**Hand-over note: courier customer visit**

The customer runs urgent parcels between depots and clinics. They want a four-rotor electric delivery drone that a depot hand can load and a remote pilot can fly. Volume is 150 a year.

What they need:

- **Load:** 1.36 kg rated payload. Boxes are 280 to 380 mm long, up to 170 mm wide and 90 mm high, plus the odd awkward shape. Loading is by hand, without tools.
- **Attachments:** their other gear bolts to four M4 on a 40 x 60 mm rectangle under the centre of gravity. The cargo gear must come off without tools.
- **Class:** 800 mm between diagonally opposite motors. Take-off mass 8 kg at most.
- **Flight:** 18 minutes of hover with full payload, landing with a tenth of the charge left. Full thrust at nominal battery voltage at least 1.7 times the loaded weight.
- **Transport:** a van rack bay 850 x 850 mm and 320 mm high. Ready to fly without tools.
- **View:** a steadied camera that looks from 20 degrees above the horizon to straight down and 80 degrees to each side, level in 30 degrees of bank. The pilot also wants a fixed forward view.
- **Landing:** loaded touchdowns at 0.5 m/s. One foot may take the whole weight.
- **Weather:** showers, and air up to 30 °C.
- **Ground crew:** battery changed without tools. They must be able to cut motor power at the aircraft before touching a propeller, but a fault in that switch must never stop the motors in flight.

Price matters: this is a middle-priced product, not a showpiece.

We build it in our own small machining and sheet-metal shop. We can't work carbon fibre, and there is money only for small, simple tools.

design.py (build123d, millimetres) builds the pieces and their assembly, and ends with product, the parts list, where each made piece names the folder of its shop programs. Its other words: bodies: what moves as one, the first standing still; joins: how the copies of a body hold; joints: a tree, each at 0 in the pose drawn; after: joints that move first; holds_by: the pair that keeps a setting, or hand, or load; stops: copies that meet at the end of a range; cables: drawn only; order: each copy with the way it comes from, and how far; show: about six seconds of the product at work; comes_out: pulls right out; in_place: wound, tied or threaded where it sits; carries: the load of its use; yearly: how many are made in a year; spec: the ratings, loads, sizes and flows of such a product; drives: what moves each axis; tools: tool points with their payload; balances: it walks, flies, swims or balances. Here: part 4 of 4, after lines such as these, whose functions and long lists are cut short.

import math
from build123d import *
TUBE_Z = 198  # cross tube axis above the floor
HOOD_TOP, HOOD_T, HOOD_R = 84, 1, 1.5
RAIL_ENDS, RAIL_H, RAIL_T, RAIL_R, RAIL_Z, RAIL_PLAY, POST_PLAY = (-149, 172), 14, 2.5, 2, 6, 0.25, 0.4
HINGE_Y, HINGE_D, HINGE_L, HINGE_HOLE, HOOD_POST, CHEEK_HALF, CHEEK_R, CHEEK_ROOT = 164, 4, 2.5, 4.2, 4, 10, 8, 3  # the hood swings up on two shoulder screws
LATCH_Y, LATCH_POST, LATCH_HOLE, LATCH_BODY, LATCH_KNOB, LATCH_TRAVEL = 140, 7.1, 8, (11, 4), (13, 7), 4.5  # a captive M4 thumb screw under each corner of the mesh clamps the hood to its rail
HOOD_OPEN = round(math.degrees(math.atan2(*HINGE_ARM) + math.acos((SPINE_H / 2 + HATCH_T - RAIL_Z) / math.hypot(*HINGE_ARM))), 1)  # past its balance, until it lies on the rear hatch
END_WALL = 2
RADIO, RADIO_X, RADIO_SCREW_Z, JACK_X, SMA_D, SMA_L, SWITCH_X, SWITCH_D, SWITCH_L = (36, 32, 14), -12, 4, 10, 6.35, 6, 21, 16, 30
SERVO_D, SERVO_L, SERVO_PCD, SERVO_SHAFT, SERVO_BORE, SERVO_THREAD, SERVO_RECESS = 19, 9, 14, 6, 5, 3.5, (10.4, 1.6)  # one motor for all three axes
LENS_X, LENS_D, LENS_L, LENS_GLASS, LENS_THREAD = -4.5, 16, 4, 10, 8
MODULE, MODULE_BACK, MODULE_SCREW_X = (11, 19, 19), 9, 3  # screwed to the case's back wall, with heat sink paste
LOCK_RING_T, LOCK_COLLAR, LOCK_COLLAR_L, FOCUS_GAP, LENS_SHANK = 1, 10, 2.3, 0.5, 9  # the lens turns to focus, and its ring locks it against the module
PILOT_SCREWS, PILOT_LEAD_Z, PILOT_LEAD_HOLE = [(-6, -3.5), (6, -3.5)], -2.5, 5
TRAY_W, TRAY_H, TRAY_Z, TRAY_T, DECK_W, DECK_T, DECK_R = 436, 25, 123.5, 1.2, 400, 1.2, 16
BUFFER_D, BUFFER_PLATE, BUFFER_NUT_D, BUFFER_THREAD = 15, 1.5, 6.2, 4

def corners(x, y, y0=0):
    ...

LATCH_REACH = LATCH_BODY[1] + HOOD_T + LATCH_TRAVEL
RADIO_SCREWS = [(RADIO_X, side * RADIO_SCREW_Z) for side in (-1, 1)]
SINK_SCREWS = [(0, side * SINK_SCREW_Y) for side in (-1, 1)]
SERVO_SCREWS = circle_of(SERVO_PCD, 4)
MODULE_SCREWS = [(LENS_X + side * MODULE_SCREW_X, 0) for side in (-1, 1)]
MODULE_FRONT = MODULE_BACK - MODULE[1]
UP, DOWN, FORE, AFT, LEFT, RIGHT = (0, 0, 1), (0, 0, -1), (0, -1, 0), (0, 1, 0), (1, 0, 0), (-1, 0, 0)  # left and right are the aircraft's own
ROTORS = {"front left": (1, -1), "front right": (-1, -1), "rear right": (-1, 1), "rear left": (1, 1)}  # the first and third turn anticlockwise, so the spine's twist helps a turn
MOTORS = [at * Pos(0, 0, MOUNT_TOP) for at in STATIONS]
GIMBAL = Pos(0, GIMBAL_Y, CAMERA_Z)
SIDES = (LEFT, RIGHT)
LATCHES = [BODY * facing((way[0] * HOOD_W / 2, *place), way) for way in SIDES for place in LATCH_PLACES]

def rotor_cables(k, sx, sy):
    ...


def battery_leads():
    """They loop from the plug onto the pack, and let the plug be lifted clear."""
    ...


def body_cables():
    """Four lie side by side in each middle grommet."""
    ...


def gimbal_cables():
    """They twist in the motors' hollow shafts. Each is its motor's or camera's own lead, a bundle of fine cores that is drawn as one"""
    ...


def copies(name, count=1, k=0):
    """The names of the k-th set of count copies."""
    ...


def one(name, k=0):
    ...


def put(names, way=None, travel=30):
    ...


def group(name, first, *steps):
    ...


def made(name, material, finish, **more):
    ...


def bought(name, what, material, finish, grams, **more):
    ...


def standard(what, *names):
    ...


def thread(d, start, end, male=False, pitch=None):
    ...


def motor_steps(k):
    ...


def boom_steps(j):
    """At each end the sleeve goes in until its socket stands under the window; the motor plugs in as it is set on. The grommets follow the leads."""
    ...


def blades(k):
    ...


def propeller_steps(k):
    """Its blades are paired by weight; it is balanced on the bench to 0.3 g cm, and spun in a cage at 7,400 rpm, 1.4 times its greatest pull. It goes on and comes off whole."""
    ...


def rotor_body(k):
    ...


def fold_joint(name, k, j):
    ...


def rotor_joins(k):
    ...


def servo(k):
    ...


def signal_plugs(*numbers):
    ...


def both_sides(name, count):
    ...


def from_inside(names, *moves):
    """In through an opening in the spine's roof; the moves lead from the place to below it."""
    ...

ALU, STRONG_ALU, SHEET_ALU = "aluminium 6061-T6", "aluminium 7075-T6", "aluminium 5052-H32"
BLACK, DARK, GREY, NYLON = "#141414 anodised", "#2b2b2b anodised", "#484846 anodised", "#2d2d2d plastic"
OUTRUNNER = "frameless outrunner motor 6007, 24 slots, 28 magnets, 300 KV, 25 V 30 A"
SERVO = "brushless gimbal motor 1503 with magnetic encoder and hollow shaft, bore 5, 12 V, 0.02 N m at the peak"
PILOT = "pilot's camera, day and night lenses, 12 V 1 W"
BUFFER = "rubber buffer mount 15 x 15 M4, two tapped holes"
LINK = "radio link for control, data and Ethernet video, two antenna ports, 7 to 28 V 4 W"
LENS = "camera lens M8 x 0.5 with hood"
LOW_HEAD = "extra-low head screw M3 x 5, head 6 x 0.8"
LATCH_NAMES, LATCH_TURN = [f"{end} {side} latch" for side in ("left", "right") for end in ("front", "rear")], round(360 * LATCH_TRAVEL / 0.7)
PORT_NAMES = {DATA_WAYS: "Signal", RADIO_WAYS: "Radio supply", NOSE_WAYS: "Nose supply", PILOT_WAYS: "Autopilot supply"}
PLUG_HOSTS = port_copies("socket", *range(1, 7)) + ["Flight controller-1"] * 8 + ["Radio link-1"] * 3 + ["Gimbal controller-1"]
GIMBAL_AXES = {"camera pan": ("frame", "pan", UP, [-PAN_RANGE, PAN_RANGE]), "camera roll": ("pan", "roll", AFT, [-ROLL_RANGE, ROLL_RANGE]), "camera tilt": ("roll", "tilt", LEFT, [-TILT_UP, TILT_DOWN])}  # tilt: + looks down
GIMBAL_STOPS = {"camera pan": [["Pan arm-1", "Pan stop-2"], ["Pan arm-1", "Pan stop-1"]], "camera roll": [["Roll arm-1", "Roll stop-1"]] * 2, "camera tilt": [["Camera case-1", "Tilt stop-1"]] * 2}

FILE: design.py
SPINS = lambda turns: {f"{name} rotor": 360 * turns * (-1 if k % 2 else 1) for k, name in enumerate(ROTORS)}

product = {
    "name": "Courier quadcopter 800",
    "yearly": 150,

    "pieces": {
        **made("Spine", ALU, DARK), **made("Cross tube", ALU, GREY), **made("Clamp half", ALU, DARK), **made("Tube sleeve", ALU, "aluminium"), **made("End cap", "acetal (POM)", "#3e3e3d plastic"),
        **made("Motor mount", ALU, DARK), **made("Leg bracket", ALU, DARK), **made("Leg", "stainless spring steel 301", "#383838 paint"),
        **made("Motor base", ALU, BLACK), **made("Bearing spacer", ALU, "aluminium"), **made("Inner spacer", ALU, "aluminium"), **made("Motor bell", ALU, BLACK), **made("Motor shaft", "stainless steel 303", "stainless steel"), **made("End washer", "brass C360", "brass"),
        **made("Hub plate", STRONG_ALU, DARK), **made("Hub cap", STRONG_ALU, DARK), **made("Blade bush", "brass C360", "brass"), **made("Blade CW", "PA6-GF30", "#444444 plastic"), **made("Blade CCW", "PA6-GF30", "#444444 plastic"),
        **made("Hatch", SHEET_ALU, DARK), **made("Hood rail", SHEET_ALU, DARK), **made("Hood", SHEET_ALU, "#2b2b2b paint"), **made("Mesh panel", SHEET_ALU, "#2b2b2b paint"), **made("Battery cradle", "PA12", NYLON),
        **made("Power board", "FR4", "green"), **made("Nose board", "FR4", "green"), **made("Autopilot plate", SHEET_ALU, "aluminium"), **made("Nose", "PA12", NYLON), **made("Tail cap", "PA12", NYLON),
        **made("Mast foot", ALU, DARK), **made("Mast tube", ALU, BLACK), **made("Mast head", ALU, BLACK),
        **made("Gimbal plate", SHEET_ALU, DARK), **made("Pan arm", ALU, "#202020 anodised"), **made("Roll arm", ALU, "#808080 anodised"), **made("Camera case", ALU, "#555555 anodised"), **made("Camera lid", "PA12", "#555555 plastic"),
        **made("Hanger", ALU, BLACK), **made("Carrier shoe", ALU, BLACK), **made("Carrier deck", SHEET_ALU, BLACK), **made("Carrier tray", SHEET_ALU, BLACK), **made("Lock guide", ALU, BLACK),
        **made("Carrier rib", SHEET_ALU, BLACK), **made("Heat bridge", SHEET_ALU, "aluminium"), **made("Tuned mass", "brass C360", "brass"), **made("Hood seal", "rubber EPDM", "black rubber"),
        # Machine screws go in with medium thread locker. Clamp screws and through bolts: 1.2 N m
        **standard("ISO4762 M2x4", "Plate screw"), **standard("ISO4762 M3x10", "Motor screw"), **standard("ISO4762 M4x20", "Clamp screw"), **standard("ISO4762 M4x35", "Through bolt"),
        **standard("ISO7380 M3x5", "End screw", "Hatch screw", "Catch screw", "Board screw"), **standard("ISO7380 M3x6", "Radio screw", "Sink screw", "Cradle screw", "Bridge screw"), **standard("ISO7380 M3x8", "Spine screw", "Fairing screw"),
        **standard("ISO7380 M4x5", "Buffer screw"), **standard("ISO7380 M4x8", "Hanger screw", "Rib screw"), **standard("ISO10642 M2x6", "Gimbal screw", "Module screw"), **standard("ISO10642 M2x8", "Stator screw"), **standard("ISO10642 M3x8", "Hub screw"), **standard("ISO10642 M4x14", "Blade bolt"),
        **standard("TAPPING 2.2x6.5", "Mast screw"), **standard("TAPPING 2.2x9.5", "Lid screw"), **standard("TAPPING 2.2x16", "Stack screw"), **standard("ISO2338 3x6", "Clamp dowel", "Tilt stop"), **standard("ISO2338 3x18", "Roll stop"), **standard("ISO10511 M3", "Shoe nut"),
        **bought("Hood screw", "shoulder screw 4 x 2.5, M3 x 4, stainless", "stainless steel 304", "blackened steel", 1.2, threads=[thread(3, (0, 0, 0), (0, 0, -HOOD_POST), True)]),
        **bought("Hood latch", "self-clinching retainer for a captive M4 screw, for an 8 mm hole", "stainless steel 304", "blackened steel", 2.5),
        **bought("Latch screw", "captive thumb screw M4, spring-loaded, with a knurled and slotted knob", "stainless steel screw with an aluminium knob", "black anodised", 3, threads=[thread(4, (0, 0, -LATCH_BODY[1] - HOOD_T), (0, 0, -LATCH_REACH), True)]),
        **bought("Gel washer", "damping gel washer 16 x 5 x 2, shear modulus 0.15 MPa, loss factor 0.5", "silicone", "blue rubber", 0.4),
        **bought("Gap pad", "soft thermal gap pad 28 x 7.5 x 2, 3 W/mK, adhesive on one side", "silicone", "grey rubber", 1.1),
        **bought("Blanking plug", "push-in blanking plug for a 3.4 mm hole, 2 mm panel", "silicone", "black rubber", 0.1, flexible=True),
        **bought("Lead bush", "insulating cable bush 6.9 x 5 x 3, nylon, with a rounded mouth", "pa6", "black plastic", 0.06),
        **standard("STUD M3x10", "Shoe stud"), **standard("STANDOFF M3x25", "Carrier post"), **standard("STANDOFF M3x20", "Catch post"), **standard("STANDOFF M3x6", "Board post"), **standard("STANDOFF M3x4", "Hood post"),
        **standard("STANDOFF M3x12", "Pan stop"), **standard("STANDOFF M4x4", "Latch post"), **standard("CLINCH M3", "Hatch nut", "Rib nut", "Bridge nut"), "Cradle insert": {"bought": "INSERT M3x4"},
        **bought("Post screw", LOW_HEAD, "stainless steel 304", "blackened steel", 0.4, threads=[thread(3, (0, 0, 0), (0, 0, -5), True)]),
        **bought("Wall screw", LOW_HEAD, "stainless steel 304", "blackened steel", 0.4, threads=[thread(3, (0, 0, 0), (0, 0, -5), True)]),
        **bought("Catch washer", "large or penny washer ISO7093 M3, 9 x 0.8, zinc steel", "mild steel", "zinc steel", 0.35),
        "Cap seal": {"bought": "ORING 19x1.5"}, "Friction ring": {"bought": "ORING 6x1.5"}, "Bearing outer ring": {"bought": "BEARING 695"}, "Bearing inner ring": {"bought": "BEARING 695"},
        **bought("Stator core", OUTRUNNER, "laminated silicon steel", "steel", 52), **bought("Stator windings", OUTRUNNER, "copper", "copper", 32), **bought("Magnet ring", OUTRUNNER, "steel ring with neodymium magnets", "blackened steel", 37),
        **bought("Speed controller", "brushless speed controller 40 A, 6S 25 V, opto-isolated input, with heat sink and an upright MR30 socket", "circuit board and aluminium", "black plastic", 18),
        **bought("Phase plug", "MR30 plug, three poles, keyed, 30 A", "pa6 and brass", "yellow plastic", 1.6),
        **bought("Thermal pad", "adhesive thermal pad 40 x 15 x 0.5", "acrylic", "grey plastic", 0.6),
        **bought("Lead sleeve", "insulating sleeve, silicone, 7 x 0.3, 9 long", "silicone", "black rubber", 0.1),
        **bought("Grommet", "slit rubber grommet for a 12 mm hole, 12 x 8, 2 mm panel", "rubber", "black rubber", 0.87, flexible=True),
        **bought("Pan grommet", "rubber grommet for a 7 mm hole, 7 x 5, 1.5 mm panel", "rubber", "black rubber", 0.27, flexible=True),
        **bought("Front grommet", "rubber grommet for a 6 mm hole, 6 x 4, 1.5 mm panel", "rubber", "black rubber", 0.23, flexible=True),
        **bought("Mast sleeve", "insulating sleeve, silicone, 2.7 x 0.35, 40 long", "silicone", "black rubber", 0.2),
        **bought("Cable clip", "self-adhesive flat cable clip 17 x 3.4, nylon", "pa6", "black plastic", 0.4),
        **bought("Leg pin", "slotted spring pin ISO 8752 2 x 12, heavy duty", "spring steel", "blackened steel", 0.2, flexible=True),
        **bought("Foot", "rubber end cap 5 x 9, for a 3 mm rod", "rubber", "#383838 rubber", 0.2),
        **bought("Stack spacer", "round spacer M2.5 x 5, bore 2.7, outside 5, nylon", "pa6", "natural white nylon", 0.1),
        **bought("Battery", "lithium polymer battery pack 6S 22.2 V 13 Ah 10 C, with protection board, 125 A fuse and thermistor", "lithium cells", "#1c1c1e plastic", 1280),
        **bought("Cradle cushion", "self-adhesive non-slip pad 60 x 62 x 1", "silicone", "black rubber", 4),
        **bought("Battery strap", "hook and loop battery strap 20 x 250", "webbing", "black fabric", 5, flexible=True),
        **bought("Parcel strap", "hook and loop cinch strap 20 x 750, with a non-slip face", "webbing", "black fabric", 12, flexible=True),
        **bought("Battery socket", "XT90 upright board connector, 90 A, 120 A for a minute", "pa6 and brass", "yellow plastic", 8), **bought("Battery plug", "XT90-S anti-spark plug, 90 A, 120 A for a minute", "pa6 and brass", "yellow plastic", 10),
        **bought("Motor socket", "XT30PW board connector, 30 A", "pa6 and brass", "yellow plastic", 1.5), **bought("Motor plug", "XT30U plug, 30 A", "pa6 and brass", "yellow plastic", 1.2),
        **{key: piece for ways, name in PORT_NAMES.items() for kind, what, grams in (("socket", "board socket", 0.2), ("plug", "plug", 0.1))
           for key, piece in bought(f"{name} {kind}", f"JST GH {what}, {ways} ways, 1 A", "pa6", "white plastic", grams).items()},
        **bought("Gimbal plug", "micro-coaxial cable plug, 20 ways at 0.25 mm, 0.3 A a way", "pa6 and brass", "white plastic", 0.1),
        **bought("Damper", "hollow silicone damper ball 10 x 7, 20 shore a, for 1.5 mm plates", "silicone", "#808080 rubber", 0.35),
        **bought("Gimbal damper", "hollow silicone damper ball 10 x 7, 30 shore a, for 1.5 mm plates", "silicone", "#404040 rubber", 0.35),
        **bought("Autopilot tape", "double-sided foam tape 40 x 42 x 0.5", "acrylic foam", "grey plastic", 0.6),
        **bought("Flight controller", "flight controller with inertial unit and barometer, 5 V 3 W", "circuit board in a plastic case", "#d2691e plastic", 39),
        **bought("Satellite receiver", "GNSS receiver with compass, 5 V 0.5 W", "circuit board in a plastic case", "#202020 plastic", 22),
        **bought("Radio link", LINK, "circuit board in an aluminium case", "black anodised", 26,
                 threads=[*[thread(3, (x - RADIO_X, 0, z), (x - RADIO_X, -5, z)) for x, z in RADIO_SCREWS], *[thread(3, (x, y - RADIO[1] / 2, -RADIO[2] / 2), (x, y - RADIO[1] / 2, 4 - RADIO[2] / 2)) for x, y in SINK_SCREWS]]),
        **bought("Radio heat sink", "extruded heat sink 30 x 26 x 15, two M3 holes, 15 K/W in still air", "aluminium", "black anodised", 14),
        **bought("Radio jack", LINK, "brass", "gold", 2, threads=[thread(SMA_D, (0, 0, 0), (0, END_WALL + SMA_L, 0), True, 0.706)]),
        **bought("Antenna", "elbow antenna 2.4 GHz, SMA", "plastic and brass", "black plastic", 8, threads=[thread(SMA_D, (0, 0, 0), (0, 0, 7), False, 0.706)]),
        **bought("Safety switch", "emergency stop button 16 mm, mushroom 24, latching, twist release, one gold-plated NC contact, LED, IP65", "pa6", "red plastic", 13, threads=[thread(SWITCH_D, (0, 0, 0), (0, 0, -12), True, 1)]),
        **bought("Switch nut", "slotted locking ring M16x1, 20 across, 4 thick", "pa6", "black plastic", 0.6, threads=[thread(SWITCH_D, (0, 0, 0), (0, 0, 4), False, 1)]),
        **bought("Range finder", "lidar range finder module, 12 V 1 W", "circuit board in a plastic case", "#141a18 plastic", 9),
        **bought("Lamp lens", "LED collimator lens 10 mm, smoked", "acrylic", "#3a3a3a plastic", 0.6),
        **bought("Stack header", "board-to-board pin header, surface mount, 4 ways, 5 mm", "pa6 and brass", "black plastic", 0.3),
        **bought("Gimbal controller", "three-axis gimbal controller board with two camera inputs, 4K H.265 encoder, Ethernet and heat spreader, coated, 12 V 2 W", "circuit board and aluminium", "blue plastic", 9),
        **bought("Gimbal stator", SERVO, "aluminium and copper", "black anodised", 6, threads=[thread(2, (x, y, 0), (x, y, SERVO_THREAD)) for x, y in SERVO_SCREWS]),
        **bought("Gimbal rotor", SERVO, "aluminium and steel", "black anodised", 5, threads=[thread(2, (x, y, SERVO_L), (x, y, SERVO_L - SERVO_THREAD)) for x, y in SERVO_SCREWS]),
        **bought("Pilot camera", PILOT, "aluminium", "#505050 paint", 10, threads=[thread(2, (x, 0, z), (x, -4, z)) for x, z in PILOT_SCREWS]),
        **bought("Pilot day lens", PILOT, "glass", "#101012 plastic", 1), **bought("Pilot night lens", PILOT, "glass", "#101012 plastic", 0.3),
        **bought("Camera module", "camera module 4K with inertial sensor, 5 V 1.5 W", "circuit board", "black plastic", 6,
                 threads=[thread(LENS_THREAD, (LENS_X, MODULE_FRONT, 0), (LENS_X, MODULE_FRONT + 7, 0), False, 0.5), *[thread(2, (x, MODULE_BACK, z), (x, MODULE_BACK - 4, z)) for x, z in MODULE_SCREWS]]),
        **bought("Lens lock ring", "lock ring M8 x 0.5 with collar", "aluminium", "#333333 anodised", 0.6, threads=[thread(LENS_THREAD, (0, 0, 0), (0, 0, LOCK_COLLAR_L + LOCK_RING_T), False, 0.5)]),
        **bought("Camera lens", LENS, "aluminium", "#333333 anodised", 3, threads=[thread(LENS_THREAD, (0, 0, 0), (0, 0, -LENS_SHANK), True, 0.5)]), **bought("Lens glass", LENS, "glass", "#787878 plastic", 0.3),
        **bought("Buffer plate", BUFFER, "zinc steel", "zinc steel", 2.3, threads=[thread(4, (0, 0, 0), (0, 0, BUFFER_THREAD))]), **bought("Buffer rubber", BUFFER, "rubber, 55 shore a", "black rubber", 2.4, flexible=True),
        **bought("Lock pin", "ball lock pin 6 x 80, T handle, stainless, 16 kN double shear", "stainless steel 304", "stainless steel", 26),
    },
    "bodies": {
        "frame": ["Spine-1"],
        **{name: rotor_body(k) for k, name in enumerate(ROTORS)},
        **{f"{name} blade {j + 1}": [blades(k)[j]] for k, name in enumerate(ROTORS) for j in range(2)},
        "pan": ["Pan arm-1", "Gimbal rotor-1", "Gimbal stator-2", "Roll stop-1", "Lead bush-1", *copies("Gimbal screw", 4), *copies("Stator screw", 4)],
        "roll": ["Roll arm-1", "Gimbal rotor-2", "Gimbal stator-3", "Tilt stop-1", "Lead bush-2", *copies("Gimbal screw", 4, 1), *copies("Stator screw", 4, 1)],
        "tilt": ["Camera case-1", "Gimbal rotor-3", "Lead bush-3", "Camera lid-1", "Lid screw-1", "Camera module-1", *copies("Module screw", 2), "Lens lock ring-1", "Camera lens-1", "Lens glass-1", *copies("Gimbal screw", 4, 2)],
        "hood": ["Hood-1", *copies("Mesh panel", 2), *copies("Hood latch", 4)],
        **{name: [one("Latch screw", k)] for k, name in enumerate(LATCH_NAMES)},
    },
    "joins": [
        *[join for k in range(4) for join in rotor_joins(k)],
        *[[c, one("Cross tube", j), "snap"] for j in range(2) for c in copies("Grommet", 4, j)],
        *[[c, "Hood-1", "weld"] for c in copies("Mesh panel", 2)],  # spot welds
        *[[c, plate, "snap"] for name, plates in (("Damper", ("Spine-1", "Autopilot plate-1")), ("Gimbal damper", ("Nose-1", "Gimbal plate-1"))) for c in copies(name, 4) for plate in plates],
        ["Autopilot tape-1", "Autopilot plate-1", "glue"], ["Flight controller-1", "Autopilot tape-1", "glue"],
        ["Pan grommet-1", "Gimbal plate-1", "snap"], ["Front grommet-1", "Gimbal plate-1", "snap"],
        ["Battery socket-1", "Power board-1", "solder"], ["Range finder-1", "Nose board-1", "solder"], ["Stack header-1", "Nose board-1", "solder"],
        *[[c, "Power board-1" if j < 4 else "Nose board-1", "solder"] for j, c in enumerate(PLUG_HOSTS[:6])],
        ["Battery plug-1", "Battery socket-1", "press"], ["Stack header-1", "Gimbal controller-1", "press"],  # held by their contacts, and pulled by hand
        *[[*signal_plugs(j + 1), host, "press"] for j, host in enumerate(PLUG_HOSTS)],  # each has a latch
        *[[c, "Gimbal controller-1", "press"] for c in copies("Gimbal plug", 5)],  # each has a latch
        *[[c, "Nose-1", "glue"] for c in copies("Lamp lens", 2)],
        ["Lens glass-1", "Camera lens-1", "glue"],
        ["Mast tube-1", "Mast foot-1", "glue"], ["Mast head-1", "Mast tube-1", "glue"], ["Satellite receiver-1", "Mast head-1", "glue"],
        *[[c, cradle, "glue"] for c, cradle in zip(copies("Cradle cushion", 2), copies("Battery cradle", 2))],
        ["Mast sleeve-1", "Mast foot-1", "press"],  # pushed in by hand
        *[[c, "Battery-1", "tie"] for c in copies("Battery strap", 2)],  # closed by hook and loop
        *[[c, "Carrier tray-1", "tie"] for c in copies("Parcel strap", 2)],  # closed by hook and loop
        ["Lock guide-1", "Hanger-1", "press"], ["Roll stop-1", "Pan arm-1", "press"], ["Tilt stop-1", "Roll arm-1", "press"],
        ["Gap pad-1", "Gimbal controller-1", "glue"],
        ["Blanking plug-1", "Clamp half-4", "snap"],
        *[[c, host, "glue"] for c, host in zip(copies("Lead bush", 3), ("Pan arm-1", "Roll arm-1", "Camera case-1"))],
        *[[c, "Spine-1", "glue"] for c in copies("Hood rail", 2) + copies("Cable clip", 6) + ["Hood seal-1"]],
        *[[c, one("Battery cradle", k), "press"] for k in range(2) for c in copies("Cradle insert", 3, k)],  # knurled, and melted in
        # Clinched: the sheet flows into a groove under each head
        *[[c, "Spine-1", "press"] for c in copies("Board post", 4) + copies("Hood post", 2) + copies("Latch post", 4) + copies("Catch post", 2) + copies("Hatch nut", 8)],
        *[[c, "Hood-1", "press"] for c in copies("Hood latch", 4)], *[[c, "Gimbal plate-1", "press"] for c in copies("Pan stop", 2)],
        *[[c, "Carrier tray-1", "press"] for c in copies("Carrier post", 8)], *[[c, one("Carrier rib", k), "press"] for k in range(2) for c in copies("Rib nut", 4, k)], ["Bridge nut-1", "Heat bridge-1", "press"],
        *[[c, "Carrier deck-1", "press"] for c in copies("Shoe stud", 4)],
        ["Lock pin-1", "Hanger-1", "snap"],  # its balls lock behind the front wall until the button is pressed
    ],
    "joints": [
        *[{"name": f"{name} rotor", "type": "hinge", "on": "frame", "moves": name, "at": list(at.position), "axis": UP} for name, at in zip(ROTORS, MOTORS)],
        *[fold_joint(name, k, j) for k, name in enumerate(ROTORS) for j in range(2)],
        *[{"name": name, "type": "hinge", "on": on, "moves": moves, "at": list(GIMBAL.position), "axis": axis, "range": travel} for name, (on, moves, axis, travel) in GIMBAL_AXES.items()],
        *[{"name": name, "type": "screw", "pitch": 0.7, "on": "frame", "moves": name, "at": list(at.position), "axis": SIDES[k // 2], "range": [0, LATCH_TURN], "comes_out": True} for k, (name, at) in enumerate(zip(LATCH_NAMES, LATCHES))],
        {"name": "hood", "type": "hinge", "on": "frame", "moves": "hood", "at": [0, HINGE_Y, TUBE_Z + RAIL_Z], "axis": RIGHT, "range": [0, HOOD_OPEN], "after": {name: LATCH_TURN for name in LATCH_NAMES}, "holds_by": ["Hood-1", "Hood rail-1"]},
    ],
    "stops": [
        *[{"joint": name, "at": angle, "between": pair} for name, pairs in GIMBAL_STOPS.items() for angle, pair in zip(GIMBAL_AXES[name][3], pairs)],
        {"joint": "hood", "at": HOOD_OPEN, "between": ["Hood-1", "Hatch-2"]},
    ],
    "drives": [
        # 0.032 N m/A. Hover: 4,040 rpm, 17.1 N, 0.39 N m. Full throttle: 5,600 rpm and 33 N at 22.2 V; 6,200 rpm, 40 N and 28 A from a full pack
        *[{"joint": f"{name} rotor", "by": [one("Stator core", k), one("Magnet ring", k)], "rated": 0.55, "peak": 0.9, "speed": 37200, "brake": False} for k, name in enumerate(ROTORS)],
        *[{"joint": name, "by": servo(k), "rated": 0.01, "peak": 0.02, "speed": 90, "brake": False} for k, name in enumerate(GIMBAL_AXES)],
    ],
    "tools": [{"on": "Carrier tray-1", "at": [0, 0, TRAY_Z], "payload_kg": 1.36}],
    "balances": True,
    "carries": [{"on": ["Carrier tray-1"], "newtons": 35}],  # the payload at 2.6 g, a little more than full thrust gives
    # Supply rails
    #   22.2 V, 36 A in hover and 112 A at the peak: pack, with its fuse -> 10 AWG, XT90-S -> power board. The plug is the main switch, under the latched hood
    #   motor rail, the same less the avionics: shunt and transistor switch -> four XT30, 14 AWG, 28 A each
    #   gate rail, 12 V 3 mA: resistor and zener from the pack -> the gates of the transistor switch. It feeds nothing else
    #   5 V 1 A: own fuse, regulator -> flight controller, with the shunt's and the pack's readings and the three lines of the stop (red cable, 7-way plugs); the flight controller feeds the satellite receiver (black cable, up the mast)
    #   22.2 V 0.2 A: own fuse -> radio link (red cable, 5-way plugs)
    #   12 V 1.2 A: own fuse, regulator -> nose board (red cable, two cores a pole, 6-way plugs); it feeds its two lamps and the range finder, and by its header the gimbal controller
    # Drivers and inputs
    #   safety switch (yellow cable): a latching, normally closed contact in a 10 mA loop. The motor rail is live while that loop is closed and the flight controller raises ARM, so on the ground
    #     a press, a broken lead or a pulled plug cuts it at once. The flight controller reads the loop, and raises ARM only on the pilot's command, anew after each stop. The lamp is lit while the rail is live
    #   from take-off to touchdown the flight controller raises FLYING, which holds a live rail on, whatever happens to that loop or to ARM. The pilot's stop on the radio drops both lines
    #   each rotor: a 40 A speed controller in the tube's end, three 14 AWG phase leads with a keyed MR30 plug, a white signal pair from the flight controller; no brake, no encoder
    #   pan, roll and tilt motors with their encoders, and both cameras: one thin multi-core lead each, with its own plug on the gimbal controller
    #   video of both cameras: the gimbal controller's encoder -> two shielded Ethernet pairs (blue cable) -> radio link, with one upright and one level antenna
    #   range finder and gimbal commands: grey cable from the nose board to the flight controller; a second takes control and telemetry from there to the radio link
    "cables": [*[c for k, side in enumerate(ROTORS.values()) for c in rotor_cables(k, *side)], *battery_leads(), *body_cables(), *gimbal_cables()],
    "order": [
        group("bridge", "Heat bridge-1", put("Bridge nut-1", DOWN)),
        *[step for k in range(4) for step in motor_steps(k)],
        boom_steps(0), boom_steps(1),
        group("power", "Power board-1", put(["Battery socket-1", *copies("Motor socket", 4), *PLUG_HOSTS[:4]], UP)),
        group("autopilot", "Autopilot plate-1", put("Autopilot tape-1", UP), put("Flight controller-1", UP)),
        group("hanger", "Hanger-1", put("Lock guide-1", AFT), *[put([*copies("Buffer plate", 2, k), one("Buffer rubber", k)], UP) for k in range(4)], put(copies("Hanger screw", 4), DOWN)),
        *[group(f"cradle {k + 1}", one("Battery cradle", k), put(copies("Cradle insert", 3, k), DOWN), put(one("Cradle cushion", k), UP),
                {"put": [one("Battery strap", k)], "in_place": "threaded"}) for k in range(2)],
        group("camera", "Camera case-1", put("Lead bush-3", LEFT), put(servo(2), LEFT), put(copies("Gimbal screw", 4, 2), RIGHT), put("Camera module-1", RIGHT, 40), put(copies("Module screw", 2), AFT),
              put("Lens lock ring-1", FORE), put(["Camera lens-1", "Lens glass-1"], FORE), put("Camera lid-1", RIGHT), put("Lid screw-1", AFT)),
        group("roll", "Roll arm-1", put("Tilt stop-1", LEFT), put("Lead bush-2", AFT), put(servo(1), AFT), put(copies("Gimbal screw", 4, 1), FORE, 40), put("@camera", FORE, 50), put(copies("Stator screw", 4, 1), LEFT)),
        group("pan", "Pan arm-1", put("Roll stop-1", AFT), put("Lead bush-1", UP)),
        group("gimbal", "Gimbal plate-1", put(copies("Pan stop", 2), UP), put(["Pan grommet-1", "Front grommet-1"], UP), put(["Pilot camera-1", "Pilot day lens-1", "Pilot night lens-1"], FORE), put(copies("Plate screw", 6)[4:], AFT, 60), put(servo(0), DOWN), put(copies("Plate screw", 4), UP),
              put("@pan", DOWN), put(copies("Gimbal screw", 4), DOWN), put("@roll", DOWN, 40), put(copies("Stator screw", 4), AFT), put(copies("Gimbal damper", 4), UP)),
        group("nose board", "Nose board-1", put(["Stack header-1", *PLUG_HOSTS[4:6]], AFT), put("Range finder-1", FORE)),
        group("nose", "Nose-1", put(copies("Lamp lens", 2), AFT, 80), put("@nose board", AFT, 80), put(copies("Stack spacer", 2), AFT, 60), put("Gimbal controller-1", AFT, 60), put(copies("Stack screw", 2), AFT, 70),
              put(signal_plugs(5, 6, 18), AFT, 60), put("Mast foot-1", UP), put(copies("Mast screw", 3), UP), put("Mast tube-1", UP), put("Mast head-1", UP), put("Mast sleeve-1", UP, 50), put("Satellite receiver-1", UP),
              put("@gimbal", DOWN), put(copies("Gimbal plug", 5), AFT, 60), put("Gap pad-1", AFT, 60)),
        group("tail", "Tail cap-1", put("Safety switch-1", AFT), put("Switch nut-1", FORE, 70), put(["Radio link-1", *copies("Radio jack", 2)], FORE, 70), put(copies("Radio screw", 2), AFT),
              put("Radio heat sink-1", DOWN), put(copies("Sink screw", 2), DOWN), put(copies("Antenna", 2), AFT), put(signal_plugs(15, 16, 17), FORE, 40)),
        group("hood", "Hood-1", put("Mesh panel-1", FORE), put("Mesh panel-2", AFT), *both_sides("Hood latch", 2)),
        *[group(f"rib {k + 1}", one("Carrier rib", k), *[put(copies("Rib nut", 2, 2 * k + j), way, 10) for j, way in enumerate(ways)]) for k, ways in enumerate(((AFT, FORE), (FORE, AFT)))],
        group("deck", "Carrier deck-1", put(copies("Shoe stud", 4), DOWN), put("Carrier shoe-1", UP), put(copies("Shoe nut", 4), UP), put("@rib 1", LEFT), put("@rib 2", RIGHT), *both_sides("Rib screw", 2)),
        group("carrier", "Carrier tray-1", put(copies("Carrier post", 8), DOWN), put("@deck", UP), put(copies("Post screw", 8), UP), put(copies("Wall screw", 4), FORE), put(copies("Wall screw", 4, 1), AFT),
              {"put": copies("Parcel strap", 2), "in_place": "tied"}),
        put("Spine-1"),
        put(copies("Board post", 4), DOWN), put(copies("Catch post", 2), UP, 50),
        *[from_inside(copies("Hatch nut", 8)[j::4], (0, 0, -4), (-x, -y, 0)) for j, (x, y) in enumerate(corners(10, 20))],
        *[from_inside([one("Hood post", k)], (-20 * way[0], 0, 0)) for k, way in enumerate(SIDES)],
        *[from_inside([one("Latch post", k)], (-20 * SIDES[k // 2][0], 0, 0), (0, -30 if k % 2 else 40, 0)) for k in range(4)], *both_sides("Hood rail", 1),
        from_inside(["@power"], (0, 0, 0.2), (0, 130, 0)), put(copies("Board screw", 4), UP),
        put(copies("Damper", 4), UP), put("@autopilot", UP),
        *[from_inside(copies("Cable clip", 3, k), (-15 * way[0], 0, 0)) for k, way in enumerate(SIDES)],
        from_inside(["@cradle 1"], (0, 14, 0)), from_inside(["@cradle 2"], (0, -14, 0)), put(copies("Cradle screw", 6), DOWN),
        put("@hanger", DOWN), put(copies("Buffer screw", 4), UP, 40), put(copies("Catch washer", 2), DOWN), put(copies("Catch screw", 2), DOWN),
        put("@boom 1", FORE), put("@boom 2", AFT), *both_sides("Spine screw", 4),
        put("@nose", FORE), put("@tail", AFT), *both_sides("Fairing screw", 4),
        from_inside(copies("Motor plug", 2), (0, -6, 0), (0, 0, 8), (0, 16, 0)), from_inside(copies("Motor plug", 2, 1), (0, 6, 0), (0, 0, 8), (0, -6, 0)),
        put(signal_plugs(1, 2, 3, 4), UP), from_inside(signal_plugs(7, 8, 9, 10, 11), (0, -4, 0)), from_inside(signal_plugs(12, 13, 14), (0, 4, 0)),
        put(copies("Hatch", 2), UP), put(copies("Hatch screw", 8), UP),
        *[step for k in range(4) for step in propeller_steps(k)],
        put("Hood seal-1", UP), put("Battery-1", UP, 50), put("Battery plug-1", UP),
        put("@hood", UP, 90), *both_sides("Hood screw", 1), *both_sides("Latch screw", 2),
        put("@carrier", DOWN), put("Lock pin-1", AFT, 100),
    ],
    "show": [
        {"move": {**SPINS(2), "camera tilt": -20}, "seconds": 1.2},
        {"move": {**SPINS(6), "camera pan": 70, "camera tilt": 20}, "seconds": 1.2, "steady": True},
        {"move": {**SPINS(11), "camera pan": -70, "camera roll": 25}, "seconds": 1.5, "steady": True},
        {"move": {**SPINS(15), "camera pan": 0, "camera roll": -15, "camera tilt": 90}, "seconds": 1.2, "steady": True},
        {"move": {**SPINS(18), "camera roll": 0, "camera tilt": 0}, "seconds": 1.2},
    ],
    "spec": {"grams": 5140, "volts": 22.2, "watts": 810, "run_hours": 0.3,
             # Full thrust on one rotor, and the whole take-off weight on one foot
             "loads": [{"on": "Hub cap-1", "newtons": 40, "way": UP}, {"on": "Foot-1", "newtons": 69, "way": UP}]},
}
